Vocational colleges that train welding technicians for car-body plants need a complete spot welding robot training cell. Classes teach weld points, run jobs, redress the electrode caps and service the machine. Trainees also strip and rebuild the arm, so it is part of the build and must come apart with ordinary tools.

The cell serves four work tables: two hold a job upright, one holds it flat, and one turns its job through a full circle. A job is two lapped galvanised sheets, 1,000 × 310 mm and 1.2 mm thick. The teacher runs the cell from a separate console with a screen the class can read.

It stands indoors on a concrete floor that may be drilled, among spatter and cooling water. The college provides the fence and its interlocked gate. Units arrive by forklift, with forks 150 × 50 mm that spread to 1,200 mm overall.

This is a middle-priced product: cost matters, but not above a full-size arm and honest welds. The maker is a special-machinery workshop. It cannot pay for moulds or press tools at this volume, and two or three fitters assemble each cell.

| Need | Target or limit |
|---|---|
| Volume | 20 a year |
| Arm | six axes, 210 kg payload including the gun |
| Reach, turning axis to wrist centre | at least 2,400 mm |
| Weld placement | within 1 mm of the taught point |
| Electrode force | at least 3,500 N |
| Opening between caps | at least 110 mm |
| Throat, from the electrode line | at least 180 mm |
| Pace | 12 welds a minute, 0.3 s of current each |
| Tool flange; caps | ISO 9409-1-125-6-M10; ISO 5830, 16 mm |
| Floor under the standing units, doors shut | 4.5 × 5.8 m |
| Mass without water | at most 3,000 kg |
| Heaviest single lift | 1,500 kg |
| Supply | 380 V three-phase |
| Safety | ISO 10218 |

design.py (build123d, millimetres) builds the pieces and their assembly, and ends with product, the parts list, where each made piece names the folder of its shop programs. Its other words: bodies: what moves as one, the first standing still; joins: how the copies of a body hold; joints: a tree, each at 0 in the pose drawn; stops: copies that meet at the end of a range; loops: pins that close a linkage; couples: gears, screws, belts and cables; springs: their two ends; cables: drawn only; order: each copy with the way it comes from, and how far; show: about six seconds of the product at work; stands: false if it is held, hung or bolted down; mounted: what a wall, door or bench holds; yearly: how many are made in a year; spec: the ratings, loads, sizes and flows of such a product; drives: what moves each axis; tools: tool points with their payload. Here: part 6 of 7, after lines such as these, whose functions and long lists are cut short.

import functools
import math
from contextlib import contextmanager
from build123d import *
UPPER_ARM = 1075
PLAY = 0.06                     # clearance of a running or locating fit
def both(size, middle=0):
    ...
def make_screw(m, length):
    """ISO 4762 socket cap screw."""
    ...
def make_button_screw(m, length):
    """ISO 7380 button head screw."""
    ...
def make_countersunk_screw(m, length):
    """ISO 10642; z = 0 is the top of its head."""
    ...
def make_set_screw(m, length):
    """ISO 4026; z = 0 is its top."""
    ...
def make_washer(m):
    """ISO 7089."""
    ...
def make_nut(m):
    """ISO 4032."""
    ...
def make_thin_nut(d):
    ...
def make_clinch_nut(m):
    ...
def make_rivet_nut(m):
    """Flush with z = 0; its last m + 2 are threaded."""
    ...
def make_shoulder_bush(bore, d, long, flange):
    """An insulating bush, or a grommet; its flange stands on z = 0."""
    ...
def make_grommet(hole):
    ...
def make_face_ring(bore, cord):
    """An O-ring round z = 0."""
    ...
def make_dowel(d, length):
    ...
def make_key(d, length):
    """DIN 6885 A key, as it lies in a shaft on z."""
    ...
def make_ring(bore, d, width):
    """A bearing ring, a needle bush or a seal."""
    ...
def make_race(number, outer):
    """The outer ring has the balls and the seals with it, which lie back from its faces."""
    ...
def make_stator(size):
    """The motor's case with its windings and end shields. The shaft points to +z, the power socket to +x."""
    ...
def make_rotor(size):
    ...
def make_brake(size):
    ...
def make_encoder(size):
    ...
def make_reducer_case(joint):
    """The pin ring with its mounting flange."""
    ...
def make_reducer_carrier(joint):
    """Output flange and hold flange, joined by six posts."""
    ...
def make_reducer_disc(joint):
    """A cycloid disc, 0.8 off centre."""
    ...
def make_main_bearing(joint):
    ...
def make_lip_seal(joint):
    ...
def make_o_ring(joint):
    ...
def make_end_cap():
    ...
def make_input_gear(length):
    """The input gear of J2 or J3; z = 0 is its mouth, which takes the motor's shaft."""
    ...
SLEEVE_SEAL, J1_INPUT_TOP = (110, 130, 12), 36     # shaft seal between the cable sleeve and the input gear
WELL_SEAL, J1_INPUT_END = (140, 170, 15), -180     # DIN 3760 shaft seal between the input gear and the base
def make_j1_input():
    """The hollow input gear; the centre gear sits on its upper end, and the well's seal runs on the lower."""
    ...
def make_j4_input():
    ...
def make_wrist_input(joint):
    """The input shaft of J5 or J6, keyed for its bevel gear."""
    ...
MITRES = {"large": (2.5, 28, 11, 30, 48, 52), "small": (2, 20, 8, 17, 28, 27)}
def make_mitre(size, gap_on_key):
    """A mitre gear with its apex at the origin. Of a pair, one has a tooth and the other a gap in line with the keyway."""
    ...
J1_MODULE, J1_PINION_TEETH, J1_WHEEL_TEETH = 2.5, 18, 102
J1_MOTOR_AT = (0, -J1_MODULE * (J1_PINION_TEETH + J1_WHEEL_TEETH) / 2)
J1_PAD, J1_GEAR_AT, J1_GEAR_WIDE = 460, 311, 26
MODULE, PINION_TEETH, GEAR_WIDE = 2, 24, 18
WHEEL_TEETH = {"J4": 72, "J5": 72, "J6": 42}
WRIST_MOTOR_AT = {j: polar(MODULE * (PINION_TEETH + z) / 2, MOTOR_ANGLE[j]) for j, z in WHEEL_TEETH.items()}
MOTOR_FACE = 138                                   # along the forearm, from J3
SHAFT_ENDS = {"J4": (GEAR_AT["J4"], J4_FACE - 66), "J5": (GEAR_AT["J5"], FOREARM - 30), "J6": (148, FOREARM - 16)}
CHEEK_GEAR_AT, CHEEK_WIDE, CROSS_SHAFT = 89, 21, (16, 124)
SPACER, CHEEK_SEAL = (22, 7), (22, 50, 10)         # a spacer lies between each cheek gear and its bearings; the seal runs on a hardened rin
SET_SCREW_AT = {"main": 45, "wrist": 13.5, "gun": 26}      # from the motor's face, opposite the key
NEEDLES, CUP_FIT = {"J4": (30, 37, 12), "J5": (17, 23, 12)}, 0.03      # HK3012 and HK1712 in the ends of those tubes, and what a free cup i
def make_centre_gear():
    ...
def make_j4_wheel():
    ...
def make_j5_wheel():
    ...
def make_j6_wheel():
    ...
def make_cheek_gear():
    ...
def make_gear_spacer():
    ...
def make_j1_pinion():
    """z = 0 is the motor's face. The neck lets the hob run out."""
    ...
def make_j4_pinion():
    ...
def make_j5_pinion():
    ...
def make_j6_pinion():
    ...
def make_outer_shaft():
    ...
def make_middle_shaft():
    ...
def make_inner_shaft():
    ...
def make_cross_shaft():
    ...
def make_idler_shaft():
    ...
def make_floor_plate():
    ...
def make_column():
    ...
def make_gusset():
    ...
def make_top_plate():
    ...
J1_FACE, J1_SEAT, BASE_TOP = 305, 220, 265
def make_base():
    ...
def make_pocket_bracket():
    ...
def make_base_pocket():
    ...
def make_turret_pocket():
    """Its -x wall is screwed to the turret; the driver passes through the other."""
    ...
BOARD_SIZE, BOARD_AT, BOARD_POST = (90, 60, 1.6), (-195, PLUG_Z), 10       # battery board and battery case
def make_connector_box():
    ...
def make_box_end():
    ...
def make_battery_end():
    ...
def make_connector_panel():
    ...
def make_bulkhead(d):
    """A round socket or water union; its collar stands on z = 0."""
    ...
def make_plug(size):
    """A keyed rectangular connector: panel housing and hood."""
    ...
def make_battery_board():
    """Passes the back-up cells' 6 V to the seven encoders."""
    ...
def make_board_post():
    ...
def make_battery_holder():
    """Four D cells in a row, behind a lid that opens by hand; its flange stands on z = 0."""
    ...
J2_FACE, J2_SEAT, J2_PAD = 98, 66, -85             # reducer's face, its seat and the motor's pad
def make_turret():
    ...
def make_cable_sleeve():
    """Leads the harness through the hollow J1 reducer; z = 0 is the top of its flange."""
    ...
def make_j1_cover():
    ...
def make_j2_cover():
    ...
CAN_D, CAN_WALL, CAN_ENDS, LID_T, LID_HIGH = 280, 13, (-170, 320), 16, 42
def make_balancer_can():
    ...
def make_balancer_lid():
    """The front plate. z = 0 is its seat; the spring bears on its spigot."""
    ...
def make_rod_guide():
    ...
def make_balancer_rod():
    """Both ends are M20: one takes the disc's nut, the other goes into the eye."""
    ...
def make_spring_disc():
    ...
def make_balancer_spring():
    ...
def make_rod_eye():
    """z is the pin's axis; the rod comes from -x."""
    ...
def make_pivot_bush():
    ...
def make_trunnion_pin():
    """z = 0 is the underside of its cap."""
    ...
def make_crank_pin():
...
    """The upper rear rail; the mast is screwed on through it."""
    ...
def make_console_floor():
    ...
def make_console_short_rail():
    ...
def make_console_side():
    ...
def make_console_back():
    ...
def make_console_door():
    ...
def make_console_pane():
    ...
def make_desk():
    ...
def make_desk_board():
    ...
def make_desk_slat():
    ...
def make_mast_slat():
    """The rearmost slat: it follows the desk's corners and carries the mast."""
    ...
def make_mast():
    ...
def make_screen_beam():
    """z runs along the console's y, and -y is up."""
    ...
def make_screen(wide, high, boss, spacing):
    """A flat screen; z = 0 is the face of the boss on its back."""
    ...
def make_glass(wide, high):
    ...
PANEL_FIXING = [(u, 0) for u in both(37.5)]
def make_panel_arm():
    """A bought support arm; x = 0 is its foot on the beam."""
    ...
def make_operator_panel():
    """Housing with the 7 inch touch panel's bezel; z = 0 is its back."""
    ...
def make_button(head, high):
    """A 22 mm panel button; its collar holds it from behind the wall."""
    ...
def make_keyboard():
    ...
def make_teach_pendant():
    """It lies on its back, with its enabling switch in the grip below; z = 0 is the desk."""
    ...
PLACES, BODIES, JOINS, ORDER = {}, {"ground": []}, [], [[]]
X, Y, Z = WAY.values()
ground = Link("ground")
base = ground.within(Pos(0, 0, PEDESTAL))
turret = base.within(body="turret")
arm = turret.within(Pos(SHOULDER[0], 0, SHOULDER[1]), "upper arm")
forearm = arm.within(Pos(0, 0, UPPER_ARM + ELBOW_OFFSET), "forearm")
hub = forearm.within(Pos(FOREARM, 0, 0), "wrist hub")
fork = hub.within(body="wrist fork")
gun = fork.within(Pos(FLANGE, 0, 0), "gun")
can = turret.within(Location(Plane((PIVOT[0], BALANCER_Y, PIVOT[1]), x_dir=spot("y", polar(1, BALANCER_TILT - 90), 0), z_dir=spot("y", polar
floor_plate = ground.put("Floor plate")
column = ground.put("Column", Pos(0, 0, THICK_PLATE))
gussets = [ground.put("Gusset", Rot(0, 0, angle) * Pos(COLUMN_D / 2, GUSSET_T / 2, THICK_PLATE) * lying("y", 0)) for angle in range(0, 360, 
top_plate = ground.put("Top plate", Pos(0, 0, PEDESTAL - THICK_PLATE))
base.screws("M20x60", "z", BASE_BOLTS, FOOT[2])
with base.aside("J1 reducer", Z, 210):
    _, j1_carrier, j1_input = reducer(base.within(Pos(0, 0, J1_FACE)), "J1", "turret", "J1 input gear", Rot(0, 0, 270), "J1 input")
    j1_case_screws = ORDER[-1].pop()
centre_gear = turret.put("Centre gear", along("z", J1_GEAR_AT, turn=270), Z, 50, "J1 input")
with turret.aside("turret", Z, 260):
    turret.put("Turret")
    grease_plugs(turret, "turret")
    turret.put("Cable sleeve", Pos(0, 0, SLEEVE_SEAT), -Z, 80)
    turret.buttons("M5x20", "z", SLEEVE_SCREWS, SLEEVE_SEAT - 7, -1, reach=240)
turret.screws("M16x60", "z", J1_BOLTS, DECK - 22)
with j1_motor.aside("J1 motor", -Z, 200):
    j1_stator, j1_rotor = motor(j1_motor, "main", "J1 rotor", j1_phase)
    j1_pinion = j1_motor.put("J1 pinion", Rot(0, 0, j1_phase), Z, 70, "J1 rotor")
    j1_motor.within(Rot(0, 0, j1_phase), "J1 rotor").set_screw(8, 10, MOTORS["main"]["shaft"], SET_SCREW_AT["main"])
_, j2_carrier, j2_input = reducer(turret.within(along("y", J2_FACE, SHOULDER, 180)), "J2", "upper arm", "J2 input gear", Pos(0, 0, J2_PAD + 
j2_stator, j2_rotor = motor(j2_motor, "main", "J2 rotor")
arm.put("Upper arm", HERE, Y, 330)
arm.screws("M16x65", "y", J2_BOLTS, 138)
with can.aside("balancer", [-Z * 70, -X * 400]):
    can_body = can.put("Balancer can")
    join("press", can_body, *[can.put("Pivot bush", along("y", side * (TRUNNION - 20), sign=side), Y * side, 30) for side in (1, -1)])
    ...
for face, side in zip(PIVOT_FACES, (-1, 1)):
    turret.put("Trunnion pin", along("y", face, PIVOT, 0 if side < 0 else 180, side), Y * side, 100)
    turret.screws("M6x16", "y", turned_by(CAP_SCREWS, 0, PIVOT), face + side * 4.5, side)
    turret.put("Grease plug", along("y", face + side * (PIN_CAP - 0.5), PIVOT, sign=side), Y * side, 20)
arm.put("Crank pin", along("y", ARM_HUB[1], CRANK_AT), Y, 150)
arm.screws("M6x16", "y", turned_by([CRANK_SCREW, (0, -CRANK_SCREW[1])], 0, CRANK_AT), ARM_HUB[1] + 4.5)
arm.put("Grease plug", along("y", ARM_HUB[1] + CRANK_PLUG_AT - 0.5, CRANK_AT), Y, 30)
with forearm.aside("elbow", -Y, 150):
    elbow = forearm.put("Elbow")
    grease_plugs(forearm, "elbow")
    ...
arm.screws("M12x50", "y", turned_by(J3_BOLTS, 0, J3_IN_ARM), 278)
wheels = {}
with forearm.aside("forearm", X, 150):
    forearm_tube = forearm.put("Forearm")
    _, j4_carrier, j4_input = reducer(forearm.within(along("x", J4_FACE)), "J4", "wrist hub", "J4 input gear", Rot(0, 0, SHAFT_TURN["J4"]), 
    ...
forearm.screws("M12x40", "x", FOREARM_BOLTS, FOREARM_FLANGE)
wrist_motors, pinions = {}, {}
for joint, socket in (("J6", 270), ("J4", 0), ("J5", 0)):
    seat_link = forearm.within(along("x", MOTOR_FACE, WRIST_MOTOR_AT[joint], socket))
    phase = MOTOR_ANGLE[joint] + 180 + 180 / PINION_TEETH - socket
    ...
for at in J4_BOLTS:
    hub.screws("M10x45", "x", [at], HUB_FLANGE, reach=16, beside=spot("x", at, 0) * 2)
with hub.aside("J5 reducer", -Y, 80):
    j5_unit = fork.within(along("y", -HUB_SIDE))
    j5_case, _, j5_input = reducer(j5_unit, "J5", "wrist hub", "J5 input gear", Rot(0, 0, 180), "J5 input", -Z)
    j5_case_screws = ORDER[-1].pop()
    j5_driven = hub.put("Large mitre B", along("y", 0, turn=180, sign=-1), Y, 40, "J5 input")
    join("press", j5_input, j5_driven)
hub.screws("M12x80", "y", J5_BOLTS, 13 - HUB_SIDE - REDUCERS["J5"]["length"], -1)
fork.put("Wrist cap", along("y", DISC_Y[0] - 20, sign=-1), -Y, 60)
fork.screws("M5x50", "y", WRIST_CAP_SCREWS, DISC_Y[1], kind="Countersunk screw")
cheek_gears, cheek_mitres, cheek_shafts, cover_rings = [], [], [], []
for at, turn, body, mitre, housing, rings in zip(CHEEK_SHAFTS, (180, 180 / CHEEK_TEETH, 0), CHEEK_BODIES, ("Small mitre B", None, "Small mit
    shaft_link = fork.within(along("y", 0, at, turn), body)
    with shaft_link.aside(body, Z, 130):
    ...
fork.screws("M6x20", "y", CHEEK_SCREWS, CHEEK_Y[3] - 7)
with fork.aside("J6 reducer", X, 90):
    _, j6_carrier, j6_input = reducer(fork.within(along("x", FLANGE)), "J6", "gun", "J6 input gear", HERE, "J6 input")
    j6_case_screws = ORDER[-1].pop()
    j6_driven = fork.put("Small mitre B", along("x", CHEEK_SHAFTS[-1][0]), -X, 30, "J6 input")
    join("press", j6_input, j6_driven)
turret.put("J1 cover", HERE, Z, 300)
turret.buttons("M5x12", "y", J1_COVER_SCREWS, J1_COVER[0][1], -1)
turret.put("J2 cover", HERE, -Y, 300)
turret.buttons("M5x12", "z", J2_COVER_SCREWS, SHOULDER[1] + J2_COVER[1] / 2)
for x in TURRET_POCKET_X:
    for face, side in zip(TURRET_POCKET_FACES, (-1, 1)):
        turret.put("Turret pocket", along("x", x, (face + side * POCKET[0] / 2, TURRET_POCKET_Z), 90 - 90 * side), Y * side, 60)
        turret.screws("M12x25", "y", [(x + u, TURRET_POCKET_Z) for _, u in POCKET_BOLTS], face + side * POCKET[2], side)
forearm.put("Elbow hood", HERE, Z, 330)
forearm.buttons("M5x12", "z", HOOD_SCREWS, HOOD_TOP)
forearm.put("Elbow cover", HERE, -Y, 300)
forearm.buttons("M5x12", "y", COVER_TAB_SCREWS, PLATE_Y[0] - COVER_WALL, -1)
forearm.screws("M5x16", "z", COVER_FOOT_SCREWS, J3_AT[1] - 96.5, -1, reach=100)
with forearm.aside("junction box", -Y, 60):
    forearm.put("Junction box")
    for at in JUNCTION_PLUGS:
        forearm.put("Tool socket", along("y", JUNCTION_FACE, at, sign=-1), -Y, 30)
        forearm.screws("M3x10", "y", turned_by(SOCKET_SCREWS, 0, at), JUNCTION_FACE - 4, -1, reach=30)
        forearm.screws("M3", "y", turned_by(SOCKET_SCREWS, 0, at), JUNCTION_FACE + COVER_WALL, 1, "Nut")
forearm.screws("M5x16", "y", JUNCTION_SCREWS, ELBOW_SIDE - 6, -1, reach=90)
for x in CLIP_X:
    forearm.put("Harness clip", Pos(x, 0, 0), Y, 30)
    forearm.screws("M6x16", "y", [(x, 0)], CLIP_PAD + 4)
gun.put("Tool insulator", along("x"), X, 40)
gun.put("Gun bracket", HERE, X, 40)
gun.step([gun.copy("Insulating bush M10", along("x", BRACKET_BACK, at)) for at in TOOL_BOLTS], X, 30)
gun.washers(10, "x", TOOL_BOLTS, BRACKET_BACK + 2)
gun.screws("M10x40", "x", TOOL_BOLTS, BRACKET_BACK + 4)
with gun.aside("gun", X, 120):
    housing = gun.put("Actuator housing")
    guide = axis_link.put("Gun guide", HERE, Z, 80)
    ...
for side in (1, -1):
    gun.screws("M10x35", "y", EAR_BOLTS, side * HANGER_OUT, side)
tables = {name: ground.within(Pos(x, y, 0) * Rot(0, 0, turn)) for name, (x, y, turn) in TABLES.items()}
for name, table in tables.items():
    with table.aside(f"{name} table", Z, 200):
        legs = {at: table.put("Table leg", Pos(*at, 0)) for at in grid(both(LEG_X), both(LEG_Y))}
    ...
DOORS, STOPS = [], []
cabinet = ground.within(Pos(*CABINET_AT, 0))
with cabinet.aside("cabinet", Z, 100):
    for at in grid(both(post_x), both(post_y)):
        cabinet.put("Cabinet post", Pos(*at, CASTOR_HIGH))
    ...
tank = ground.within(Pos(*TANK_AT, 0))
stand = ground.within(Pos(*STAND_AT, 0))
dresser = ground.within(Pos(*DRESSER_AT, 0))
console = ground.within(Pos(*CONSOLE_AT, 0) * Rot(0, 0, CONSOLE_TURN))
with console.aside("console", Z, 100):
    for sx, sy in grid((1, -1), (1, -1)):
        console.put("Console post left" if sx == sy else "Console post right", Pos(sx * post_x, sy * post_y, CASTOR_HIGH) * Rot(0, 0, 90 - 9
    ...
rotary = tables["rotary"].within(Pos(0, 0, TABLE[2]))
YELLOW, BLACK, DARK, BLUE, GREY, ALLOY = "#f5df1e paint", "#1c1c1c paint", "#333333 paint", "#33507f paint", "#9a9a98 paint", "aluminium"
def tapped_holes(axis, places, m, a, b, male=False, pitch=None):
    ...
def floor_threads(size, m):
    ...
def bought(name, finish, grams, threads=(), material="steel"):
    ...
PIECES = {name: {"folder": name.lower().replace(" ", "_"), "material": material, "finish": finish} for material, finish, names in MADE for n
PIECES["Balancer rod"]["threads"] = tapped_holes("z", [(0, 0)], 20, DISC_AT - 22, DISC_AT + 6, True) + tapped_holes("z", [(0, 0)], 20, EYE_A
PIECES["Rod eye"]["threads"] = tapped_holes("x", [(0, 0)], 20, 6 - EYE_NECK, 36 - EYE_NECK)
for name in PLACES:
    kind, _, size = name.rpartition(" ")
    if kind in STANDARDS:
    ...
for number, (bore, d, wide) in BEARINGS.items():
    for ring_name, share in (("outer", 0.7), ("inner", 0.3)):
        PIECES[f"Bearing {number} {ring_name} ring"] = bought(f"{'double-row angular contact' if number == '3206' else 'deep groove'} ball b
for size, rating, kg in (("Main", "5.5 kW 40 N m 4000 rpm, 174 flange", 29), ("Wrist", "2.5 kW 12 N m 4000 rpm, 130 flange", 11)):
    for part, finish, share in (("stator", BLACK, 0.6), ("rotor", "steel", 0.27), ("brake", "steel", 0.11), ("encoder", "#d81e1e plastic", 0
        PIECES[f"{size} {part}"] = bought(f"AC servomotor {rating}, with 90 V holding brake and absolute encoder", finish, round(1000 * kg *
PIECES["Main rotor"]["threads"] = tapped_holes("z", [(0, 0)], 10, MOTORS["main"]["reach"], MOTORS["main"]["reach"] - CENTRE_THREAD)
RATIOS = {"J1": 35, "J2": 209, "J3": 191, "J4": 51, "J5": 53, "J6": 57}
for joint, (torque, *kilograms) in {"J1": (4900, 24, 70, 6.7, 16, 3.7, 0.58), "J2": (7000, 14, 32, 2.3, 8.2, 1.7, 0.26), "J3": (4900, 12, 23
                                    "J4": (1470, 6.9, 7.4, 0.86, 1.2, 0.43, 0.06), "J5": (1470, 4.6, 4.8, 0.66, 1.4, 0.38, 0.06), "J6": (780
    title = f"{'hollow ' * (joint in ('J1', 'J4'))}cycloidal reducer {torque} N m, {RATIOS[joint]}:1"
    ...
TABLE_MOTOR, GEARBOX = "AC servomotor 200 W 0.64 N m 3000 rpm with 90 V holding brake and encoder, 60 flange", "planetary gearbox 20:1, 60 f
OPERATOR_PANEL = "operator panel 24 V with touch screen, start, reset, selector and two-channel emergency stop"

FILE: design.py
TRANSFORMER, DRESSER = "water-cooled medium-frequency welding transformer, 90 kVA at 10% duty, with rectifier and thermostat", "tip dresser head with 0.37 kW motor"
PIECES.update({
    **{f"{size.capitalize()} mitre {k}": bought(f"hardened mitre gear m{MITRES[size][0]}, {MITRES[size][1]} teeth, keyway on a {'tooth' if k == 'A' else 'gap'}", "steel", grams) for size, grams in (("large", 330), ("small", 60)) for k in "AB"},
    "Needle bush HK3012": bought("needle bearing HK3012", "steel", 23), "Needle bush HK1712": bought("needle bearing HK1712", "steel", 12),
    "Grease plug": {"bought": "ISO4026 M10x10", "finish": "zinc steel"},
    "Earth stud": {"bought": "ISO4762 M6x12", "finish": "zinc steel"},
    "Sleeve seal": bought("radial shaft seal 110 x 130 x 12", "black rubber", 70, material="rubber NBR"), "Cheek seal": bought("radial shaft seal 22 x 50 x 10", "black rubber", 25, material="rubber NBR"),
    "Well seal": bought("radial shaft seal 140 x 170 x 15", "black rubber", 150, material="rubber NBR"),
    "Seal track": bought("hardened inner ring IR 17 x 22 x 26", "steel", 31),
    "Lead grommet": bought("grommet edging", "black rubber", 4, material="rubber EPDM"), "Harness clip": bought("harness clip 32", "black plastic", 16, material="PA6"),
    "Weld socket": bought("keyed round socket M32 x 1.5, 3 poles 80 A", "#444444 paint", 110, tapped_holes("z", [(0, 0)], 32, 0, -12, True, 1.5), "brass"),
    "Water union": bought("push-in bulkhead union for 12 mm hose, M18 x 1", "chrome", 42, tapped_holes("z", [(0, 0)], 18, 0, -12, True, 1), "brass"),
    "Water fitting": bought("push-in fitting for 8 mm hose, M10 x 1", "chrome", 14, tapped_holes("z", [(0, 0)], 10, 0, -7, True, 1), "brass"),
    "Water plug": bought("screw plug M10 x 1", "#222222 paint", 12, tapped_holes("z", [(0, 0)], 10, 0, -7, True, 1), "brass"),
    "Tube plug": bought("barbed plug 10 for a 4 mm cooling tube", "brass", 4, material="brass"),
    "Insulating pin": bought("laminate dowel 10 x 25", "#b9c48a plastic", 3, material="phenolic laminate"),
    **{f"Insulating bush M{m}": bought(f"insulating shoulder bush M{m}", "#b9c48a plastic", m / 5, material="phenolic laminate") for m in (6, 10)},
    "Lock nut": bought("shaft lock nut KM6, M30 x 1.5, with nylon insert", "steel", 43, tapped_holes("z", [(0, 0)], 30, 0, SCREW_NUT[2], pitch=1.5)),
    "Slot nut": bought("T-slot nut M6 for an 8 mm slot", "zinc steel", 22, tapped_holes("z", [(0, 0)], 6, 3, -8)),
    "Filter fan": bought("filter fan 230 V 45 W, 300 m3/h, with finger guard", "#c8c8c8 plastic", 1900, material="ABS"),
    "End cap": bought("end cover seal 30 x 7", "black rubber", 7, material="rubber NBR"),
    "Large plug": bought("keyed heavy-duty connector 24 poles 35 A", "#dcdcdc paint", 600, material="aluminium"), "Small plug": bought("keyed heavy-duty connector 42 poles 10 A", "#dcdcdc paint", 350, material="aluminium"),
    "Tool socket": bought("keyed rectangular socket 24 poles", "#d4d4d8 plastic", 90, material="PC"),
    "Board post": bought("hexagon spacer M3 x 10", "brass", 2, tapped_holes("z", [(0, 0)], 3, 0, BOARD_POST), "brass"),
    "Battery holder": bought("battery case with four D cells, 6 V", "black plastic", 640, material="ABS"),
    "Transformer": bought(TRANSFORMER, "#262626 paint", 22500, tapped_holes("z", TRANSFORMER_BOLTS, 8, TOP_TIE[0], TOP_TIE[0] - 18) + tapped_holes("y", POLE_SCREWS, 8, HOOK_T / 2, 36)
                          + tapped_holes("x", SHUNT_POLE_SCREWS, 8, SHUNT_POLE[0], SHUNT_POLE[0] - 18), "copper"),
    **{f"Shunt {end}": bought("laminated copper shunt 600 mm2, 250 long between its pressed ends", "copper", 190, material="copper") for end in ("head", "foot")},
    "Terminal box": bought(TRANSFORMER, ALLOY, 1300, material="aluminium"), **{f"{name} gland": bought(TRANSFORMER, "black plastic", grams, material="PA6") for name, grams in (("Power", 200), ("Harness", 15), ("Motor lead", 5), ("Encoder lead", 4))},
    "Electrode cap": bought("electrode cap ISO 5830, 16 mm, CuCr1Zr", "copper", 40, material="copper"),
    "Ball screw": bought("ball screw 16 x 10 with nut", "steel", 560, tapped_holes("x", [(0, GUN_MOTOR_FACE + SET_SCREW_AT["gun"])], 5, -15, -9.5) + tapped_holes("z", [(0, 0)], 30, GUN_MOTOR_FACE + 8, SCREW_BEARING_AT, True, 1.5)),
    "Ball nut": bought("ball screw 16 x 10 with nut", "steel", 150),
    "Manifold": bought("water manifold, eight ports, with flow switch", ALLOY, 900, material="aluminium"),
    "Toggle clamp": bought("vertical toggle clamp 900 N", "zinc steel", 170), "Clamp grip": bought("vertical toggle clamp 900 N", "#e02020 plastic", 15, material="PVC"),
    "Planetary case": bought(GEARBOX, "#2a2a2a paint", 900, tapped_holes("z", GEARBOX_SCREWS, 5, 0, -14) + tapped_holes("z", GEARBOX_SCREWS, 5, -GEARBOX_LONG, 14 - GEARBOX_LONG)),
    "Planetary output": bought(GEARBOX, "steel", 260), "Planetary input": bought(GEARBOX, "steel", 200, tapped_holes("x", [(0, SUN_SCREW)], 5, -16, -7)),
    "Table motor": bought(TABLE_MOTOR, GREY, 1050), "Table rotor": bought(TABLE_MOTOR, "steel", 300),
    "Table plug": bought("keyed connector 16 poles 10 A", "black plastic", 120, material="PA6"),
    "PC": bought("desktop PC 230 V", "#222222 paint", 7000), "PLC": bought("compact PLC with 24 V 5 A supply and IO-Link master", "#50555a plastic", 1500, floor_threads(PLC, 5), "ABS"),
    "Home switch": bought("inductive switch M12, 24 V", "chrome", 30, tapped_holes("z", [(0, 0)], 12, 0, 60, True, 1), "brass"),
    "Hinge frame leaf": bought("torque hinge 52 x 60, 3 N m", "black plastic", 35, material="zinc"), "Hinge door leaf": bought("torque hinge 52 x 60, 3 N m", "black plastic", 30, material="zinc"),
    "Door handle": bought("bar handle 400", ALLOY, 260, tapped_holes("z", [(0, y) for y in both(HANDLE_LONG / 2)], 6, 0, 14), "aluminium"),
    "Castor": bought("braked swivel castor 72 with M8 stud", "#d8d8d8 paint", 450, tapped_holes("z", [(0, 0)], 8, CASTOR_HIGH + 16, CASTOR_HIGH, True)),
    "Robot controller": bought("robot controller 380 V 15 kVA: six-axis amplifier, gun and table amplifiers, breaker, stop board and safety-rated axis limits", "#b9b6a2 paint", 120000, floor_threads(CONTROLLERS["Robot controller"][1], 8)),
    "Weld controller": bought("weld timer and water-cooled 1 kHz inverter with breaker, 380 V, 400 A at 10% duty", "#b9b6a2 paint", 45000, floor_threads(CONTROLLERS["Weld controller"][1], 8)),
    "Pump": bought("submersible pump 230 V 0.55 kW, 15 L/min at 3 bar, on a hatch with a vented filler", BLACK, 12000, material="stainless steel 304"),
    "Grey box": bought("control transformer 380 / 230 V 2 kVA with fuses, in its case", "#d3dde0 paint", 24000, floor_threads(BOXES["Grey box"][1], 8)),
    "Orange box": bought("three-phase voltage stabiliser 15 kVA in its case", "#e0532f paint", 60000, floor_threads(BOXES["Orange box"][1], 8)),
    "Dresser head": bought(DRESSER, "#e6e6e2 paint", 14000), "Dresser motor": bought(DRESSER, "#8c8c8e paint", 9000),
    "Chip collector": bought("chip collector with suction nozzle", "#e8e4cc paint", 3000), "Dresser box": bought("motor starter box 380 V", "#f0f0f0 paint", 4000),
    "Large screen": bought("43 inch screen 230 V", "#222222 plastic", 6500, tapped_holes("z", [(u, 0) for u in both(40)], 6, 0, 14), "ABS"), "Large screen glass": bought("43 inch screen 230 V", "#c8c8c8 plastic", 1500, material="glass"),
    "Small screen": bought("22 inch monitor 230 V", "#222222 plastic", 2200, tapped_holes("z", [(u, 0) for u in both(37.5)], 6, 0, 14), "ABS"), "Small screen glass": bought("22 inch monitor 230 V", "#dcdcdc plastic", 400, material="glass"),
    "Panel arm": bought("support arm for an operator panel", "#dfe6e6 paint", 1500, material="aluminium"),
    "Operator panel": bought(OPERATOR_PANEL, BLUE, 3500, tapped_holes("z", PANEL_FIXING, 6, 0, 14), "aluminium"), "Touch screen": bought(OPERATOR_PANEL, "#55c8f5 plastic", 200, material="glass"),
    **{name: bought(OPERATOR_PANEL, f"{colour} plastic", 40, material="PC") for name, colour in (("Reset button", "red"), ("Selector switch", "black"), ("Stop button", "#f07828"), ("Start button", "green"))},
    "Keyboard": bought("PC keyboard", "black plastic", 550, material="ABS"),
    "Teach pendant": bought("teach pendant for the robot controller, with three-position enabling switch, stop button and 15 m lead", "#50555a plastic", 1500, material="ABS")})


# ================================================================ how it moves
def hinge(name, on, moves, link, at, axis, span=None):
    return {"name": name, "type": "hinge", "on": on, "moves": moves, "at": link.point(*at), "axis": link.way(axis), **({"range": span} if span else {})}


def spinning(body, on, link, at, axis):
    return hinge(body, on, body, link, at, axis)


def geared(follows, drive, ratio, follower, driver, **more):
    return {"follows": follows, "drive": drive, "ratio": ratio, "between": [follower, driver], **more}


def driven(joint, motor_parts, rated, peak, speed, **more):
    return {"joint": joint, "by": list(motor_parts), "rated": rated, "peak": peak, "speed": speed, "brake": True, **more}


JOINTS = [
    hinge("J1", "ground", "turret", base, (0, 0, J1_FACE - 40), Z, [-185, 185]),
    hinge("J2", "turret", "upper arm", arm, (0, J2_SEAT, 0), Y, [-60, 76]),
    hinge("J3", "upper arm", "forearm", arm, (0, J3_SEAT, UPPER_ARM), Y, [-233, 79]),
    hinge("J4", "forearm", "wrist hub", forearm, (NOSE + 10, 0, 0), X, [-360, 360]),
    hinge("J5", "wrist hub", "wrist fork", hub, (0, DISC_Y[0], 0), Y, [-125, 125]),
    hinge("J6", "wrist fork", "gun", fork, (FORK_FACE + 10, 0, 0), X, [-360, 360]),
    {"name": "gun stroke", "type": "slide", "on": "gun", "moves": "electrode", "at": gun.point(HOUSING_X[1], 0, ELECTRODE_Z), "axis": gun.way(X), "range": [0, STROKE]},
    hinge("table", "ground", "job beam", rotary, (POST_X - 30, *SPINDLE), X, [-180, 180]),
    spinning("J1 input", "turret", turret, (0, 0, J1_FACE - 20), Z), spinning("J1 rotor", "turret", turret, (*J1_MOTOR_AT, J1_PAD + 10), Z),
    spinning("J2 rotor", "turret", arm, (0, J2_PAD - 10, 0), Y), spinning("J3 rotor", "forearm", arm, (0, J3_PAD - 10, UPPER_ARM), Y),
    *[spinning(f"{joint} rotor", "forearm", forearm, (MOTOR_FACE - 10, *at), X) for joint, at in WRIST_MOTOR_AT.items()],
    spinning("outer shaft", "forearm", forearm, (OUTER_BEARING_AT + 6, 0, 0), X), spinning("middle shaft", "wrist hub", hub, (CARTRIDGE_END - 6, 0, 0), X),
    spinning("inner shaft", "forearm", forearm, (SHAFT_ENDS["J6"][0] + 3, 0, 0), X), spinning("J5 input", "wrist hub", hub, (0, DISC_Y[0], 0), Y),
    *[spinning(body, "wrist fork", fork, (x, CROSS_SHAFT[1] - 3, z), Y) for (x, z), (_, body) in zip(CHEEK_SHAFTS, cheek_shafts)],
    spinning("J6 input", "wrist fork", fork, (FORK_FACE, 0, 0), X), spinning("gun rotor", "gun", gun, (SCREW_BEARING_AT + 6, 0, ELECTRODE_Z), X),
    spinning("table rotor", "ground", rotary, (-POST_X - 100, *SPINDLE), X),
    spinning("balancer", "turret", can, (0, 0, 0), Y),
    {"name": "balancer rod", "type": "slide", "on": "balancer", "moves": "balancer rod", "at": can.point(0, 0, CAN_ENDS[1]), "axis": can.way(Z), "range": [0, 135]},
    *DOORS]
# The wrist is a differential: J4 also turns the middle and the inner shaft, and J5 the inner one, once a turn, and the controller adds those terms.
COUPLES = [
    geared("J1 input", "J1", RATIOS["J1"], j1_input, j1_carrier, unit=True), geared("J1 rotor", "J1 input", -J1_WHEEL_TEETH / J1_PINION_TEETH, j1_pinion, centre_gear),
    geared("J2 rotor", "J2", RATIOS["J2"], j2_input, j2_carrier, unit=True), geared("J3 rotor", "J3", -RATIOS["J3"], j3_input, j3_carrier, unit=True),
    geared("outer shaft", "J4", RATIOS["J4"], j4_input, j4_carrier, unit=True),
    geared("J5 input", "J5", -RATIOS["J5"], j5_input, j5_case, unit=True), geared("middle shaft", "J5 input", -1, j5_driver, j5_driven),
    geared("J6 input", "J6", RATIOS["J6"], j6_input, j6_carrier, unit=True), geared("second cross shaft", "J6 input", -1, cheek_mitres[1], j6_driven),
    geared("idler", "second cross shaft", -1, cheek_gears[1], cheek_gears[2]), geared("first cross shaft", "idler", -1, cheek_gears[0], cheek_gears[1]),
    geared("inner shaft", "first cross shaft", 1, j6_driver, cheek_mitres[0]),
    *[geared(f"{joint} rotor", shaft, -WHEEL_TEETH[joint] / PINION_TEETH, pinions[joint], wheels[joint]) for joint, shaft in (("J4", "outer shaft"), ("J5", "middle shaft"), ("J6", "inner shaft"))],
    geared("gun rotor", "gun stroke", -36, ball_screw, ball_nut, unit=True), geared("table rotor", "table", 20, planetary[2], planetary[1], unit=True)]
DRIVES = [driven("J1", (j1_stator, j1_rotor), 4900, 12250, 120), driven("J2", (j2_stator, j2_rotor), 7000, 17500, 105), driven("J3", (j3_stator, j3_rotor), 4900, 12250, 110),
          driven("J4", wrist_motors["J4"], 1360, 3400, 140), driven("J5", wrist_motors["J5"], 1360, 3400, 140, **{"with": "J4"}), driven("J6", wrist_motors["J6"], 735, 1900, 220, **{"with": "J5"}),
          driven("gun stroke", (gun_stator, gun_rotor), 3920, 6500, 500), driven("table", table_motor, 11, 33, 180)]
STOPS += [{"joint": "gun stroke", "at": 0, "between": [push_rod, guide_pin]}, {"joint": "gun stroke", "at": STROKE, "between": [moving_cap, fixed_cap]}]


def pose(*angles, **more):
    return {**{f"J{k + 1}": angle for k, angle in enumerate(angles)}, **more}


def move(to, seconds):
    return {"move": to, "seconds": seconds}


SQUEEZE = [move({"gun stroke": STROKE - 2 * JOB_T - 0.8}, 0.35), move({"gun stroke": 60}, 0.25)]
CLEAR_OF_TABLES = (15, -22, 19, 90, 75, -88)
SHOW = [move(pose(*CLEAR_OF_TABLES, table=90), 1.3), move(pose(14.87, -12.71, 43.11, 97.65, 77.21, -121.26, table=180), 0.6), move(pose(14.87, -8.35, 47.25, 99.47, 78.48, -129.85), 0.3),
        move(pose(13.88, -8.69, 47.54, 98.81, 79.23, -129.68), 0.15), *SQUEEZE, move(pose(15.28, -12.9, 51.01, 99.57, 78.03, -129.11), 0.2), move(pose(15.69, -17.77, 54.68, 99.57, 77.51, -127.95), 0.2), *SQUEEZE,
        move(pose(16.79, -17.34, 54.37, 100.3, 76.66, -128.23), 0.15), move(pose(16.79, -21.75, 49.81, 98.08, 75.23, -119.1), 0.3), move(pose(*CLEAR_OF_TABLES, table=90), 0.6), move(pose(0, 0, 0, 0, 0, 0, table=0, **{"gun stroke": 0}), 1.3)]


if __name__ == "__main__":
    assembly = Compound(children=[
        *[place * make_floor_plate() for place in PLACES["Floor plate"]],  # Floor plate
        *[place * make_column() for place in PLACES["Column"]],  # Column
        *[place * make_gusset() for place in PLACES["Gusset"]],  # Gusset
        *[place * make_top_plate() for place in PLACES["Top plate"]],  # Top plate
        *[place * make_base() for place in PLACES["Base"]],  # Base
        *[place * make_pocket_bracket() for place in PLACES["Pocket bracket"]],  # Pocket bracket
        *[place * make_base_pocket() for place in PLACES["Base pocket"]],  # Base pocket
        *[place * make_connector_box() for place in PLACES["Connector box"]],  # Connector box
        *[place * make_battery_end() for place in PLACES["Battery end"]],  # Battery end
        *[place * make_box_end() for place in PLACES["Box end"]],  # Box end
        *[place * make_board_post() for place in PLACES["Board post"]],  # Board post
        *[place * make_battery_board() for place in PLACES["Battery board"]],  # Battery board
        *[place * make_battery_holder() for place in PLACES["Battery holder"]],  # Battery holder
        *[place * make_connector_panel() for place in PLACES["Connector panel"]],  # Connector panel
        *[place * make_bulkhead(32) for place in PLACES["Weld socket"]],  # Weld socket
        *[place * make_thin_nut(32) for place in PLACES["Bulkhead nut M32"]],  # Bulkhead nut M32
        *[place * make_bulkhead(18) for place in PLACES["Water union"]],  # Water union
        *[place * make_thin_nut(18) for place in PLACES["Bulkhead nut M18"]],  # Bulkhead nut M18
        *[place * make_plug("large") for place in PLACES["Large plug"]],  # Large plug
        *[place * make_plug("small") for place in PLACES["Small plug"]],  # Small plug
        *[place * make_ring(WELL_SEAL[0], WELL_SEAL[1] + 0.3, WELL_SEAL[2]) for place in PLACES["Well seal"]],  # Well seal
        *[place * make_reducer_case("J1") for place in PLACES["J1 reducer case"]],  # J1 reducer case
        *[place * make_reducer_carrier("J1") for place in PLACES["J1 reducer carrier"]],  # J1 reducer carrier
        *[place * make_j1_input() for place in PLACES["J1 input gear"]],  # J1 input gear
        *[place * make_o_ring("J1") for place in PLACES["J1 O-ring"]],  # J1 O-ring
        *[place * make_lip_seal("J1") for place in PLACES["J1 lip seal"]],  # J1 lip seal
        *[place * make_main_bearing("J1") for place in PLACES["J1 main bearing"]],  # J1 main bearing
        *[place * make_reducer_disc("J1") for place in PLACES["J1 cycloid disc"]],  # J1 cycloid disc
        *[place * make_centre_gear() for place in PLACES["Centre gear"]],  # Centre gear
        *[place * make_ring(SLEEVE_SEAL[0], SLEEVE_SEAL[1] + 0.3, SLEEVE_SEAL[2]) for place in PLACES["Sleeve seal"]],  # Sleeve seal
        *[place * make_turret() for place in PLACES["Turret"]],  # Turret
        *[place * make_set_screw(10, 10) for place in PLACES["Grease plug"]],  # Grease plug
        *[place * make_cable_sleeve() for place in PLACES["Cable sleeve"]],  # Cable sleeve
        *[place * make_face_ring(109, 2.5) for place in PLACES["O-ring 109x2.5"]],  # O-ring 109x2.5
        *[place * make_stator("main") for place in PLACES["Main stator"]],  # Main stator
        *[place * make_rotor("main") for place in PLACES["Main rotor"]],  # Main rotor
        *[place * make_brake("main") for place in PLACES["Main brake"]],  # Main brake
        *[place * make_encoder("main") for place in PLACES["Main encoder"]],  # Main encoder
        *[place * make_j1_pinion() for place in PLACES["J1 pinion"]],  # J1 pinion
        *[place * make_reducer_case("J2") for place in PLACES["J2 reducer case"]],  # J2 reducer case
        *[place * make_reducer_carrier("J2") for place in PLACES["J2 reducer carrier"]],  # J2 reducer carrier
        *[place * make_input_gear(150) for place in PLACES["J2 input gear"]],  # J2 input gear
        *[place * make_o_ring("J2") for place in PLACES["J2 O-ring"]],  # J2 O-ring
        *[place * make_lip_seal("J2") for place in PLACES["J2 lip seal"]],  # J2 lip seal
        *[place * make_main_bearing("J2") for place in PLACES["J2 main bearing"]],  # J2 main bearing
        *[place * make_reducer_disc("J2") for place in PLACES["J2 cycloid disc"]],  # J2 cycloid disc
        *[place * make_end_cap() for place in PLACES["End cap"]],  # End cap
        *[place * make_upper_arm() for place in PLACES["Upper arm"]],  # Upper arm
        *[place * make_balancer_can() for place in PLACES["Balancer can"]],  # Balancer can
        *[place * make_pivot_bush() for place in PLACES["Pivot bush"]],  # Pivot bush
        *[place * make_balancer_rod() for place in PLACES["Balancer rod"]],  # Balancer rod
        *[place * make_spring_disc() for place in PLACES["Spring disc"]],  # Spring disc

        *[place * make_balancer_spring() for place in PLACES["Balancer spring"]],  # Balancer spring
        *[place * make_balancer_lid() for place in PLACES["Balancer lid"]],  # Balancer lid
        *[place * make_rod_guide() for place in PLACES["Rod guide"]],  # Rod guide
        *[place * make_rod_eye() for place in PLACES["Rod eye"]],  # Rod eye
        *[place * make_can_plug() for place in PLACES["Can plug"]],  # Can plug
        *[place * make_trunnion_pin() for place in PLACES["Trunnion pin"]],  # Trunnion pin
        *[place * make_crank_pin() for place in PLACES["Crank pin"]],  # Crank pin
        *[place * make_elbow() for place in PLACES["Elbow"]],  # Elbow
        *[place * make_grommet(52) for place in PLACES["Grommet 52"]],  # Grommet 52
        *[place * make_lead_grommet() for place in PLACES["Lead grommet"]],  # Lead grommet
        *[place * make_reducer_case("J3") for place in PLACES["J3 reducer case"]],  # J3 reducer case
        *[place * make_reducer_carrier("J3") for place in PLACES["J3 reducer carrier"]],  # J3 reducer carrier
        *[place * make_input_gear(195) for place in PLACES["J3 input gear"]],  # J3 input gear
        *[place * make_o_ring("J3") for place in PLACES["J3 O-ring"]],  # J3 O-ring
        *[place * make_lip_seal("J3") for place in PLACES["J3 lip seal"]],  # J3 lip seal
        *[place * make_main_bearing("J3") for place in PLACES["J3 main bearing"]],  # J3 main bearing
        *[place * make_reducer_disc("J3") for place in PLACES["J3 cycloid disc"]],  # J3 cycloid disc
        *[place * make_race("6903", True) for place in PLACES["Bearing 6903 outer ring"]],  # Bearing 6903 outer ring
        *[place * make_race("6903", False) for place in PLACES["Bearing 6903 inner ring"]],  # Bearing 6903 inner ring
        *[place * make_forearm() for place in PLACES["Forearm"]],  # Forearm
        *[place * make_reducer_case("J4") for place in PLACES["J4 reducer case"]],  # J4 reducer case
        *[place * make_reducer_carrier("J4") for place in PLACES["J4 reducer carrier"]],  # J4 reducer carrier
        *[place * make_j4_input() for place in PLACES["J4 input gear"]],  # J4 input gear
        *[place * make_o_ring("J4") for place in PLACES["J4 O-ring"]],  # J4 O-ring
        *[place * make_lip_seal("J4") for place in PLACES["J4 lip seal"]],  # J4 lip seal
        *[place * make_main_bearing("J4") for place in PLACES["J4 main bearing"]],  # J4 main bearing
        *[place * make_reducer_disc("J4") for place in PLACES["J4 cycloid disc"]],  # J4 cycloid disc
        *[place * make_outer_shaft() for place in PLACES["Outer shaft"]],  # Outer shaft
        *[place * make_ring(30 + PLAY, 37 + CUP_FIT, 12) for place in PLACES["Needle bush HK3012"]],  # Needle bush HK3012
        *[place * make_race("6909", True) for place in PLACES["Bearing 6909 outer ring"]],  # Bearing 6909 outer ring
        *[place * make_race("6909", False) for place in PLACES["Bearing 6909 inner ring"]],  # Bearing 6909 inner ring
        *[place * make_j4_wheel() for place in PLACES["J4 wheel"]],  # J4 wheel
        *[place * make_bevel_cartridge() for place in PLACES["Bevel cartridge"]],  # Bevel cartridge
        *[place * make_race("6006", True) for place in PLACES["Bearing 6006 outer ring"]],  # Bearing 6006 outer ring
        *[place * make_race("6006", False) for place in PLACES["Bearing 6006 inner ring"]],  # Bearing 6006 inner ring
        *[place * make_middle_shaft() for place in PLACES["Middle shaft"]],  # Middle shaft
        *[place * make_ring(17 + PLAY, 23 + CUP_FIT, 12) for place in PLACES["Needle bush HK1712"]],  # Needle bush HK1712
        *[place * make_ring(30 + PLAY, 42, 2) for place in PLACES["Shim 30x42x2"]],  # Shim 30x42x2
        *[place * make_mitre("large", False) for place in PLACES["Large mitre A"]],  # Large mitre A
        *[place * make_j5_wheel() for place in PLACES["J5 wheel"]],  # J5 wheel
        *[place * make_inner_shaft() for place in PLACES["Inner shaft"]],  # Inner shaft
        *[place * make_mitre("small", False) for place in PLACES["Small mitre A"]],  # Small mitre A
        *[place * make_j6_wheel() for place in PLACES["J6 wheel"]],  # J6 wheel
        *[place * make_ring(17 + PLAY, 24, 1.5) for place in PLACES["Shim 17x24x1.5"]],  # Shim 17x24x1.5
        *[place * make_face_ring(105, 2.5) for place in PLACES["O-ring 105x2.5"]],  # O-ring 105x2.5
        *[place * make_stator("wrist") for place in PLACES["Wrist stator"]],  # Wrist stator
        *[place * make_rotor("wrist") for place in PLACES["Wrist rotor"]],  # Wrist rotor
        *[place * make_brake("wrist") for place in PLACES["Wrist brake"]],  # Wrist brake
        *[place * make_encoder("wrist") for place in PLACES["Wrist encoder"]],  # Wrist encoder
        *[place * make_j6_pinion() for place in PLACES["J6 pinion"]],  # J6 pinion
        *[place * make_j4_pinion() for place in PLACES["J4 pinion"]],  # J4 pinion
        *[place * make_j5_pinion() for place in PLACES["J5 pinion"]],  # J5 pinion
        *[place * make_wrist_hub() for place in PLACES["Wrist hub"]],  # Wrist hub
        *[place * make_race("6912", True) for place in PLACES["Bearing 6912 outer ring"]],  # Bearing 6912 outer ring
        *[place * make_race("6912", False) for place in PLACES["Bearing 6912 inner ring"]],  # Bearing 6912 inner ring
        *[place * make_wrist_fork() for place in PLACES["Wrist fork"]],  # Wrist fork
        *[place * make_wrist_journal() for place in PLACES["Wrist journal"]],  # Wrist journal
        *[place * make_reducer_case("J5") for place in PLACES["J5 reducer case"]],  # J5 reducer case
        *[place * make_reducer_carrier("J5") for place in PLACES["J5 reducer carrier"]],  # J5 reducer carrier
        *[place * make_wrist_input("J5") for place in PLACES["J5 input gear"]],  # J5 input gear
        *[place * make_o_ring("J5") for place in PLACES["J5 O-ring"]],  # J5 O-ring
        *[place * make_lip_seal("J5") for place in PLACES["J5 lip seal"]],  # J5 lip seal
        *[place * make_main_bearing("J5") for place in PLACES["J5 main bearing"]],  # J5 main bearing
        *[place * make_reducer_disc("J5") for place in PLACES["J5 cycloid disc"]],  # J5 cycloid disc
        *[place * make_mitre("large", True) for place in PLACES["Large mitre B"]],  # Large mitre B
        *[place * make_wrist_cap() for place in PLACES["Wrist cap"]],  # Wrist cap
        *[place * make_cross_shaft() for place in PLACES["Cross shaft"]],  # Cross shaft
        *[place * make_race("6303", True) for place in PLACES["Bearing 6303 outer ring"]],  # Bearing 6303 outer ring
        *[place * make_race("6303", False) for place in PLACES["Bearing 6303 inner ring"]],  # Bearing 6303 inner ring
        *[place * make_mitre("small", True) for place in PLACES["Small mitre B"]],  # Small mitre B
        *[place * make_ring(17, CHEEK_SEAL[0], CHEEK_GEAR_AT - HUB_SIDE) for place in PLACES["Seal track"]],  # Seal track
        *[place * make_ring(CHEEK_SEAL[0], CHEEK_SEAL[1] + 0.3, CHEEK_SEAL[2]) for place in PLACES["Cheek seal"]],  # Cheek seal
        *[place * make_cheek_gear() for place in PLACES["Cheek gear"]],  # Cheek gear
        *[place * make_gear_spacer() for place in PLACES["Gear spacer"]],  # Gear spacer
        *[place * make_idler_shaft() for place in PLACES["Idler shaft"]],  # Idler shaft
        *[place * make_cheek_cover() for place in PLACES["Cheek cover"]],  # Cheek cover
        *[place * make_reducer_case("J6") for place in PLACES["J6 reducer case"]],  # J6 reducer case
        *[place * make_reducer_carrier("J6") for place in PLACES["J6 reducer carrier"]],  # J6 reducer carrier
        *[place * make_wrist_input("J6") for place in PLACES["J6 input gear"]],  # J6 input gear
        *[place * make_o_ring("J6") for place in PLACES["J6 O-ring"]],  # J6 O-ring
        *[place * make_lip_seal("J6") for place in PLACES["J6 lip seal"]],  # J6 lip seal
        *[place * make_main_bearing("J6") for place in PLACES["J6 main bearing"]],  # J6 main bearing
        *[place * make_reducer_disc("J6") for place in PLACES["J6 cycloid disc"]],  # J6 cycloid disc
        *[place * make_j1_cover() for place in PLACES["J1 cover"]],  # J1 cover
        *[place * make_j2_cover() for place in PLACES["J2 cover"]],  # J2 cover
        *[place * make_turret_pocket() for place in PLACES["Turret pocket"]],  # Turret pocket
        *[place * make_elbow_hood() for place in PLACES["Elbow hood"]],  # Elbow hood
        *[place * make_elbow_cover() for place in PLACES["Elbow cover"]],  # Elbow cover
        *[place * make_junction_box() for place in PLACES["Junction box"]],  # Junction box
        *[place * make_tool_socket() for place in PLACES["Tool socket"]],  # Tool socket
        *[place * make_harness_clip() for place in PLACES["Harness clip"]],  # Harness clip
        *[place * make_conduit_clamp() for place in PLACES["Conduit clamp"]],  # Conduit clamp
        *[place * make_conduit_stand() for place in PLACES["Conduit stand"]],  # Conduit stand
        *[place * make_dowel(10, 25) for place in PLACES["Insulating pin"]],  # Insulating pin
        *[place * make_tool_insulator() for place in PLACES["Tool insulator"]],  # Tool insulator
        *[place * make_gun_bracket() for place in PLACES["Gun bracket"]],  # Gun bracket
        *[place * make_shoulder_bush(*TOOL_BUSH) for place in PLACES["Insulating bush M10"]],  # Insulating bush M10
        *[place * make_actuator_housing() for place in PLACES["Actuator housing"]],  # Actuator housing
        *[place * make_gun_guide() for place in PLACES["Gun guide"]],  # Gun guide
        *[place * make_push_rod() for place in PLACES["Push rod"]],  # Push rod
        *[place * make_ball_screw() for place in PLACES["Ball screw"]],  # Ball screw
        *[place * make_ball_nut() for place in PLACES["Ball nut"]],  # Ball nut
        *[place * make_bearing_sleeve() for place in PLACES["Bearing sleeve"]],  # Bearing sleeve
        *[place * make_race("3206", True) for place in PLACES["Bearing 3206 outer ring"]],  # Bearing 3206 outer ring
        *[place * make_race("3206", False) for place in PLACES["Bearing 3206 inner ring"]],  # Bearing 3206 inner ring
        *[place * make_lock_nut() for place in PLACES["Lock nut"]],  # Lock nut
        *[place * make_motor_adaptor() for place in PLACES["Motor adaptor"]],  # Motor adaptor
        *[place * make_rod_insulator() for place in PLACES["Rod insulator"]],  # Rod insulator
        *[place * make_electrode_holder() for place in PLACES["Electrode holder"]],  # Electrode holder
        *[place * make_shoulder_bush(*HOLDER_BUSH) for place in PLACES["Insulating bush M6"]],  # Insulating bush M6
        *[place * make_tube_plug() for place in PLACES["Tube plug"]],  # Tube plug
        *[place * make_water_fitting(False) for place in PLACES["Water fitting"]],  # Water fitting
        *[place * make_straight_shank() for place in PLACES["Straight shank"]],  # Straight shank
        *[place * make_electrode_cap() for place in PLACES["Electrode cap"]],  # Electrode cap
        *[place * make_shunt_bar() for place in PLACES["Shunt bar"]],  # Shunt bar
        *[place * make_shunt_end(SHUNT_WIDE, SHUNT_T) for place in PLACES["Shunt head"]],  # Shunt head
        *[place * make_shunt_end(SHUNT_T, SHUNT_WIDE) for place in PLACES["Shunt foot"]],  # Shunt foot
        *[place * make_side_plate() for place in PLACES["Side plate"]],  # Side plate
        *[place * make_low_tie() for place in PLACES["Low tie"]],  # Low tie
        *[place * make_transformer() for place in PLACES["Transformer"]],  # Transformer
        *[place * make_terminal_box() for place in PLACES["Terminal box"]],  # Terminal box
        *[place * make_power_gland() for place in PLACES["Power gland"]],  # Power gland
        *[place * make_lead_gland(HARNESS_D) for place in PLACES["Harness gland"]],  # Harness gland
        *[place * make_lead_gland(9) for place in PLACES["Motor lead gland"]],  # Motor lead gland
        *[place * make_lead_gland(6) for place in PLACES["Encoder lead gland"]],  # Encoder lead gland
        *[place * make_top_tie() for place in PLACES["Top tie"]],  # Top tie
        *[place * make_bus_bar() for place in PLACES["Bus bar"]],  # Bus bar
        *[place * make_hook() for place in PLACES["Hook"]],  # Hook
        *[place * make_water_fitting(True) for place in PLACES["Water plug"]],  # Water plug
        *[place * make_face_ring(21, 2) for place in PLACES["O-ring 21x2"]],  # O-ring 21x2
        *[place * make_bent_shank() for place in PLACES["Bent shank"]],  # Bent shank
        *[place * make_hook_cheek() for place in PLACES["Hook cheek"]],  # Hook cheek
        *[place * make_manifold() for place in PLACES["Manifold"]],  # Manifold
        *[place * make_hanger_spacer() for place in PLACES["Hanger spacer"]],  # Hanger spacer
        *[place * make_hanger_plate() for place in PLACES["Hanger plate"]],  # Hanger plate
        *[place * make_table_leg() for place in PLACES["Table leg"]],  # Table leg
        *[place * make_table_end_rail() for place in PLACES["Table end rail"]],  # Table end rail
        *[place * make_table_rail() for place in PLACES["Table rail"]],  # Table rail
        *[place * make_table_slat() for place in PLACES["Table slat"]],  # Table slat
        *[place * make_grommet(9) for place in PLACES["Grommet 9"]],  # Grommet 9
        *[place * make_slot_nut() for place in PLACES["Slot nut"]],  # Slot nut
        *[place * make_rotary_post() for place in PLACES["Rotary post"]],  # Rotary post
        *[place * make_post_angle() for place in PLACES["Post angle"]],  # Post angle
        *[place * make_job_beam() for place in PLACES["Job beam"]],  # Job beam
        *[place * make_beam_hub() for place in PLACES["Beam hub"]],  # Beam hub
        *[place * make_beam_plate() for place in PLACES["Beam plate"]],  # Beam plate
        *[place * make_stub_axle() for place in PLACES["Stub axle"]],  # Stub axle
        *[place * make_bearing_plate() for place in PLACES["Bearing plate"]],  # Bearing plate
        *[place * make_home_switch() for place in PLACES["Home switch"]],  # Home switch
        *[place * make_drive_plate() for place in PLACES["Drive plate"]],  # Drive plate
        *[place * make_planetary_case() for place in PLACES["Planetary case"]],  # Planetary case
        *[place * make_planetary_output() for place in PLACES["Planetary output"]],  # Planetary output
        *[place * make_planetary_input() for place in PLACES["Planetary input"]],  # Planetary input
        *[place * make_table_motor() for place in PLACES["Table motor"]],  # Table motor
        *[place * make_table_rotor() for place in PLACES["Table rotor"]],  # Table rotor
        *[place * make_table_side() for place in PLACES["Table side"]],  # Table side
        *[place * make_table_front() for place in PLACES["Table front"]],  # Table front
        *[place * make_poster_board() for place in PLACES["Poster board"]],  # Poster board
        *[place * make_front_strip() for place in PLACES["Front strip"]],  # Front strip
        *[place * make_corner_post() for place in PLACES["Corner post"]],  # Corner post
        *[place * make_fixture_rail() for place in PLACES["Fixture rail"]],  # Fixture rail
        *[place * make_fixture_cross_rail() for place in PLACES["Fixture cross rail"]],  # Fixture cross rail
        *[place * make_job_sheet() for place in PLACES["Job sheet"]],  # Job sheet
        *[place * make_toggle_clamp() for place in PLACES["Toggle clamp"]],  # Toggle clamp
        *[place * make_clamp_grip() for place in PLACES["Clamp grip"]],  # Clamp grip
        *[place * make_upright_post() for place in PLACES["Upright post"]],  # Upright post
        *[place * make_table_plug() for place in PLACES["Table plug"]],  # Table plug
        *[place * make_cabinet_post() for place in PLACES["Cabinet post"]],  # Cabinet post
        *[place * make_castor() for place in PLACES["Castor"]],  # Castor
        *[place * make_cabinet_floor_rail() for place in PLACES["Cabinet floor rail"]],  # Cabinet floor rail
        *[place * make_cabinet_long_rail() for place in PLACES["Cabinet long rail"]],  # Cabinet long rail
        *[place * make_cabinet_short_rail() for place in PLACES["Cabinet short rail"]],  # Cabinet short rail
        *[place * make_cabinet_floor() for place in PLACES["Cabinet floor"]],  # Cabinet floor
        *[place * make_grommet(110) for place in PLACES["Grommet 110"]],  # Grommet 110
        *[place * make_closed_unit(CONTROLLERS["Robot controller"][1], 6, 8) for place in PLACES["Robot controller"]],  # Robot controller
        *[place * make_closed_unit(CONTROLLERS["Weld controller"][1], 6, 8) for place in PLACES["Weld controller"]],  # Weld controller
        *[place * make_cabinet_side() for place in PLACES["Cabinet side"]],  # Cabinet side
        *[place * make_cabinet_back() for place in PLACES["Cabinet back"]],  # Cabinet back
        *[place * make_filter_fan() for place in PLACES["Filter fan"]],  # Filter fan
        *[place * make_cabinet_lid() for place in PLACES["Cabinet lid"]],  # Cabinet lid
        *[place * make_cabinet_door() for place in PLACES["Cabinet door"]],  # Cabinet door
        *[place * make_cabinet_pane() for place in PLACES["Cabinet pane"]],  # Cabinet pane
        *[place * make_door_handle() for place in PLACES["Door handle"]],  # Door handle
        *[place * make_hinge_leaf(False) for place in PLACES["Hinge frame leaf"]],  # Hinge frame leaf
        *[place * make_hinge_leaf(True) for place in PLACES["Hinge door leaf"]],  # Hinge door leaf
        *[place * make_tray() for place in PLACES["Tray"]],  # Tray
        *[place * make_tank_trough() for place in PLACES["Tank trough"]],  # Tank trough
        *[place * make_tank_end() for place in PLACES["Tank end"]],  # Tank end
        *[place * make_tank_lid() for place in PLACES["Tank lid"]],  # Tank lid
        *[place * make_pump() for place in PLACES["Pump"]],  # Pump
        *[place * make_stand_leg() for place in PLACES["Stand leg"]],  # Stand leg
        *[place * make_stand_top() for place in PLACES["Stand top"]],  # Stand top
        *[place * make_grommet(16) for place in PLACES["Grommet 16"]],  # Grommet 16
        *[place * make_closed_unit(BOXES["Grey box"][1], 12, 8) for place in PLACES["Grey box"]],  # Grey box
        *[place * make_closed_unit(BOXES["Orange box"][1], 12, 8) for place in PLACES["Orange box"]],  # Orange box
        *[place * make_dresser_foot() for place in PLACES["Dresser foot"]],  # Dresser foot
        *[place * make_dresser_post() for place in PLACES["Dresser post"]],  # Dresser post
        *[place * make_dresser_gusset() for place in PLACES["Dresser gusset"]],  # Dresser gusset
        *[place * make_dresser_cap() for place in PLACES["Dresser cap"]],  # Dresser cap
        *[place * make_dresser_head() for place in PLACES["Dresser head"]],  # Dresser head
        *[place * make_dresser_motor() for place in PLACES["Dresser motor"]],  # Dresser motor
        *[place * make_chip_collector() for place in PLACES["Chip collector"]],  # Chip collector
        *[place * make_dresser_box() for place in PLACES["Dresser box"]],  # Dresser box
        *[place * make_console_post_left() for place in PLACES["Console post left"]],  # Console post left
        *[place * make_console_post_right() for place in PLACES["Console post right"]],  # Console post right
        *[place * make_console_long_rail() for place in PLACES["Console long rail"]],  # Console long rail
        *[place * make_console_short_rail() for place in PLACES["Console short rail"]],  # Console short rail
        *[place * make_mast_rail() for place in PLACES["Mast rail"]],  # Mast rail
        *[place * make_console_floor() for place in PLACES["Console floor"]],  # Console floor
        *[place * make_closed_unit(PC, 6) for place in PLACES["PC"]],  # PC
        *[place * make_closed_unit(PLC, 3, 5) for place in PLACES["PLC"]],  # PLC
        *[place * make_console_side() for place in PLACES["Console side"]],  # Console side
        *[place * make_console_door() for place in PLACES["Console door"]],  # Console door
        *[place * make_console_pane() for place in PLACES["Console pane"]],  # Console pane
        *[place * make_desk() for place in PLACES["Desk"]],  # Desk
        *[place * make_desk_board() for place in PLACES["Desk board"]],  # Desk board
        *[place * make_mast_slat() for place in PLACES["Mast slat"]],  # Mast slat
        *[place * make_desk_slat() for place in PLACES["Desk slat"]],  # Desk slat
        *[place * make_grommet(11) for place in PLACES["Grommet 11"]],  # Grommet 11
        *[place * make_mast() for place in PLACES["Mast"]],  # Mast
        *[place * make_console_back() for place in PLACES["Console back"]],  # Console back
        *[place * make_screen_beam() for place in PLACES["Screen beam"]],  # Screen beam
        *[place * make_screen(950, 560, 6, 80) for place in PLACES["Large screen"]],  # Large screen
        *[place * make_glass(920, 530) for place in PLACES["Large screen glass"]],  # Large screen glass
        *[place * make_screen(485, 290, 4, 75) for place in PLACES["Small screen"]],  # Small screen
        *[place * make_glass(455, 260) for place in PLACES["Small screen glass"]],  # Small screen glass
        *[place * make_panel_arm() for place in PLACES["Panel arm"]],  # Panel arm
        *[place * make_button(32, 14) for place in PLACES["Reset button"]],  # Reset button
        *[place * make_button(30, 24) for place in PLACES["Selector switch"]],  # Selector switch
        *[place * make_button(42, 26) for place in PLACES["Stop button"]],  # Stop button
        *[place * make_button(32, 14) for place in PLACES["Start button"]],  # Start button
        *[place * make_operator_panel() for place in PLACES["Operator panel"]],  # Operator panel
        *[place * make_glass(230, 190) for place in PLACES["Touch screen"]],  # Touch screen
        *[place * make_keyboard() for place in PLACES["Keyboard"]],  # Keyboard
        *[place * make_teach_pendant() for place in PLACES["Teach pendant"]],  # Teach pendant
        *[place * make_screw(20, 60) for place in PLACES["Screw M20x60"]],  # Screw M20x60
        *[place * make_clinch_nut(5) for place in PLACES["Clinch nut M5"]],  # Clinch nut M5
        *[place * make_clinch_nut(4) for place in PLACES["Clinch nut M4"]],  # Clinch nut M4
        *[place * make_screw(3, 6) for place in PLACES["Screw M3x6"]],  # Screw M3x6
        *[place * make_screw(8, 16) for place in PLACES["Screw M8x16"]],  # Screw M8x16
        *[place * make_washer(6) for place in PLACES["Washer M6"]],  # Washer M6
        *[place * make_screw(6, 12) for place in PLACES["Earth stud"]],  # Earth stud
        *[place * make_screw(4, 8) for place in PLACES["Screw M4x8"]],  # Screw M4x8
        *[place * make_button_screw(5, 8) for place in PLACES["Button screw M5x8"]],  # Button screw M5x8
        *[place * make_screw(4, 10) for place in PLACES["Screw M4x10"]],  # Screw M4x10
        *[place * make_dowel(10, 25) for place in PLACES["Dowel 10x25"]],  # Dowel 10x25
        *[place * make_screw(12, 40) for place in PLACES["Screw M12x40"]],  # Screw M12x40
        *[place * make_button_screw(5, 20) for place in PLACES["Button screw M5x20"]],  # Button screw M5x20
        *[place * make_screw(16, 60) for place in PLACES["Screw M16x60"]],  # Screw M16x60
        *[place * make_set_screw(8, 10) for place in PLACES["Set screw M8x10"]],  # Set screw M8x10
        *[place * make_screw(12, 35) for place in PLACES["Screw M12x35"]],  # Screw M12x35
        *[place * make_screw(10, 40) for place in PLACES["Screw M10x40"]],  # Screw M10x40
        *[place * make_screw(16, 65) for place in PLACES["Screw M16x65"]],  # Screw M16x65
        *[place * make_nut(20) for place in PLACES["Nut M20"]],  # Nut M20
        *[place * make_screw(10, 35) for place in PLACES["Screw M10x35"]],  # Screw M10x35
        *[place * make_button_screw(6, 16) for place in PLACES["Button screw M6x16"]],  # Button screw M6x16
        *[place * make_screw(6, 16) for place in PLACES["Screw M6x16"]],  # Screw M6x16
        *[place * make_screw(12, 50) for place in PLACES["Screw M12x50"]],  # Screw M12x50
        *[place * make_dowel(8, 16) for place in PLACES["Dowel 8x16"]],  # Dowel 8x16
        *[place * make_dowel(6, 16) for place in PLACES["Dowel 6x16"]],  # Dowel 6x16
        *[place * make_screw(6, 50) for place in PLACES["Screw M6x50"]],  # Screw M6x50
        *[place * make_key(45, 16) for place in PLACES["Key 8x5x16 outer"]],  # Key 8x5x16 outer
        *[place * make_key(30, 16) for place in PLACES["Key 8x5x16"]],  # Key 8x5x16
        *[place * make_key(17, 10) for place in PLACES["Key 5x5x10"]],  # Key 5x5x10

        *[place * make_set_screw(5, 6) for place in PLACES["Set screw M5x6"]],  # Set screw M5x6
        *[place * make_screw(8, 25) for place in PLACES["Screw M8x25"]],  # Screw M8x25
        *[place * make_screw(10, 45) for place in PLACES["Screw M10x45"]],  # Screw M10x45
        *[place * make_screw(12, 80) for place in PLACES["Screw M12x80"]],  # Screw M12x80
        *[place * make_countersunk_screw(5, 50) for place in PLACES["Countersunk screw M5x50"]],  # Countersunk screw M5x50
        *[place * make_screw(6, 20) for place in PLACES["Screw M6x20"]],  # Screw M6x20
        *[place * make_screw(6, 30) for place in PLACES["Screw M6x30"]],  # Screw M6x30
        *[place * make_button_screw(5, 12) for place in PLACES["Button screw M5x12"]],  # Button screw M5x12
        *[place * make_screw(12, 25) for place in PLACES["Screw M12x25"]],  # Screw M12x25
        *[place * make_screw(5, 16) for place in PLACES["Screw M5x16"]],  # Screw M5x16
        *[place * make_screw(3, 10) for place in PLACES["Screw M3x10"]],  # Screw M3x10
        *[place * make_nut(3) for place in PLACES["Nut M3"]],  # Nut M3
        *[place * make_washer(10) for place in PLACES["Washer M10"]],  # Washer M10
        *[place * make_set_screw(5, 5) for place in PLACES["Set screw M5x5"]],  # Set screw M5x5
        *[place * make_screw(8, 35) for place in PLACES["Screw M8x35"]],  # Screw M8x35
        *[place * make_screw(6, 65) for place in PLACES["Screw M6x65"]],  # Screw M6x65
        *[place * make_nut(6) for place in PLACES["Nut M6"]],  # Nut M6
        *[place * make_screw(8, 30) for place in PLACES["Screw M8x30"]],  # Screw M8x30
        *[place * make_screw(8, 50) for place in PLACES["Screw M8x50"]],  # Screw M8x50
        *[place * make_screw(8, 55) for place in PLACES["Screw M8x55"]],  # Screw M8x55
        *[place * make_screw(10, 160) for place in PLACES["Screw M10x160"]],  # Screw M10x160
        *[place * make_nut(10) for place in PLACES["Nut M10"]],  # Nut M10
        *[place * make_screw(16, 170) for place in PLACES["Screw M16x170"]],  # Screw M16x170
        *[place * make_nut(16) for place in PLACES["Nut M16"]],  # Nut M16
        *[place * make_rivet_nut(6) for place in PLACES["Rivet nut M6"]],  # Rivet nut M6
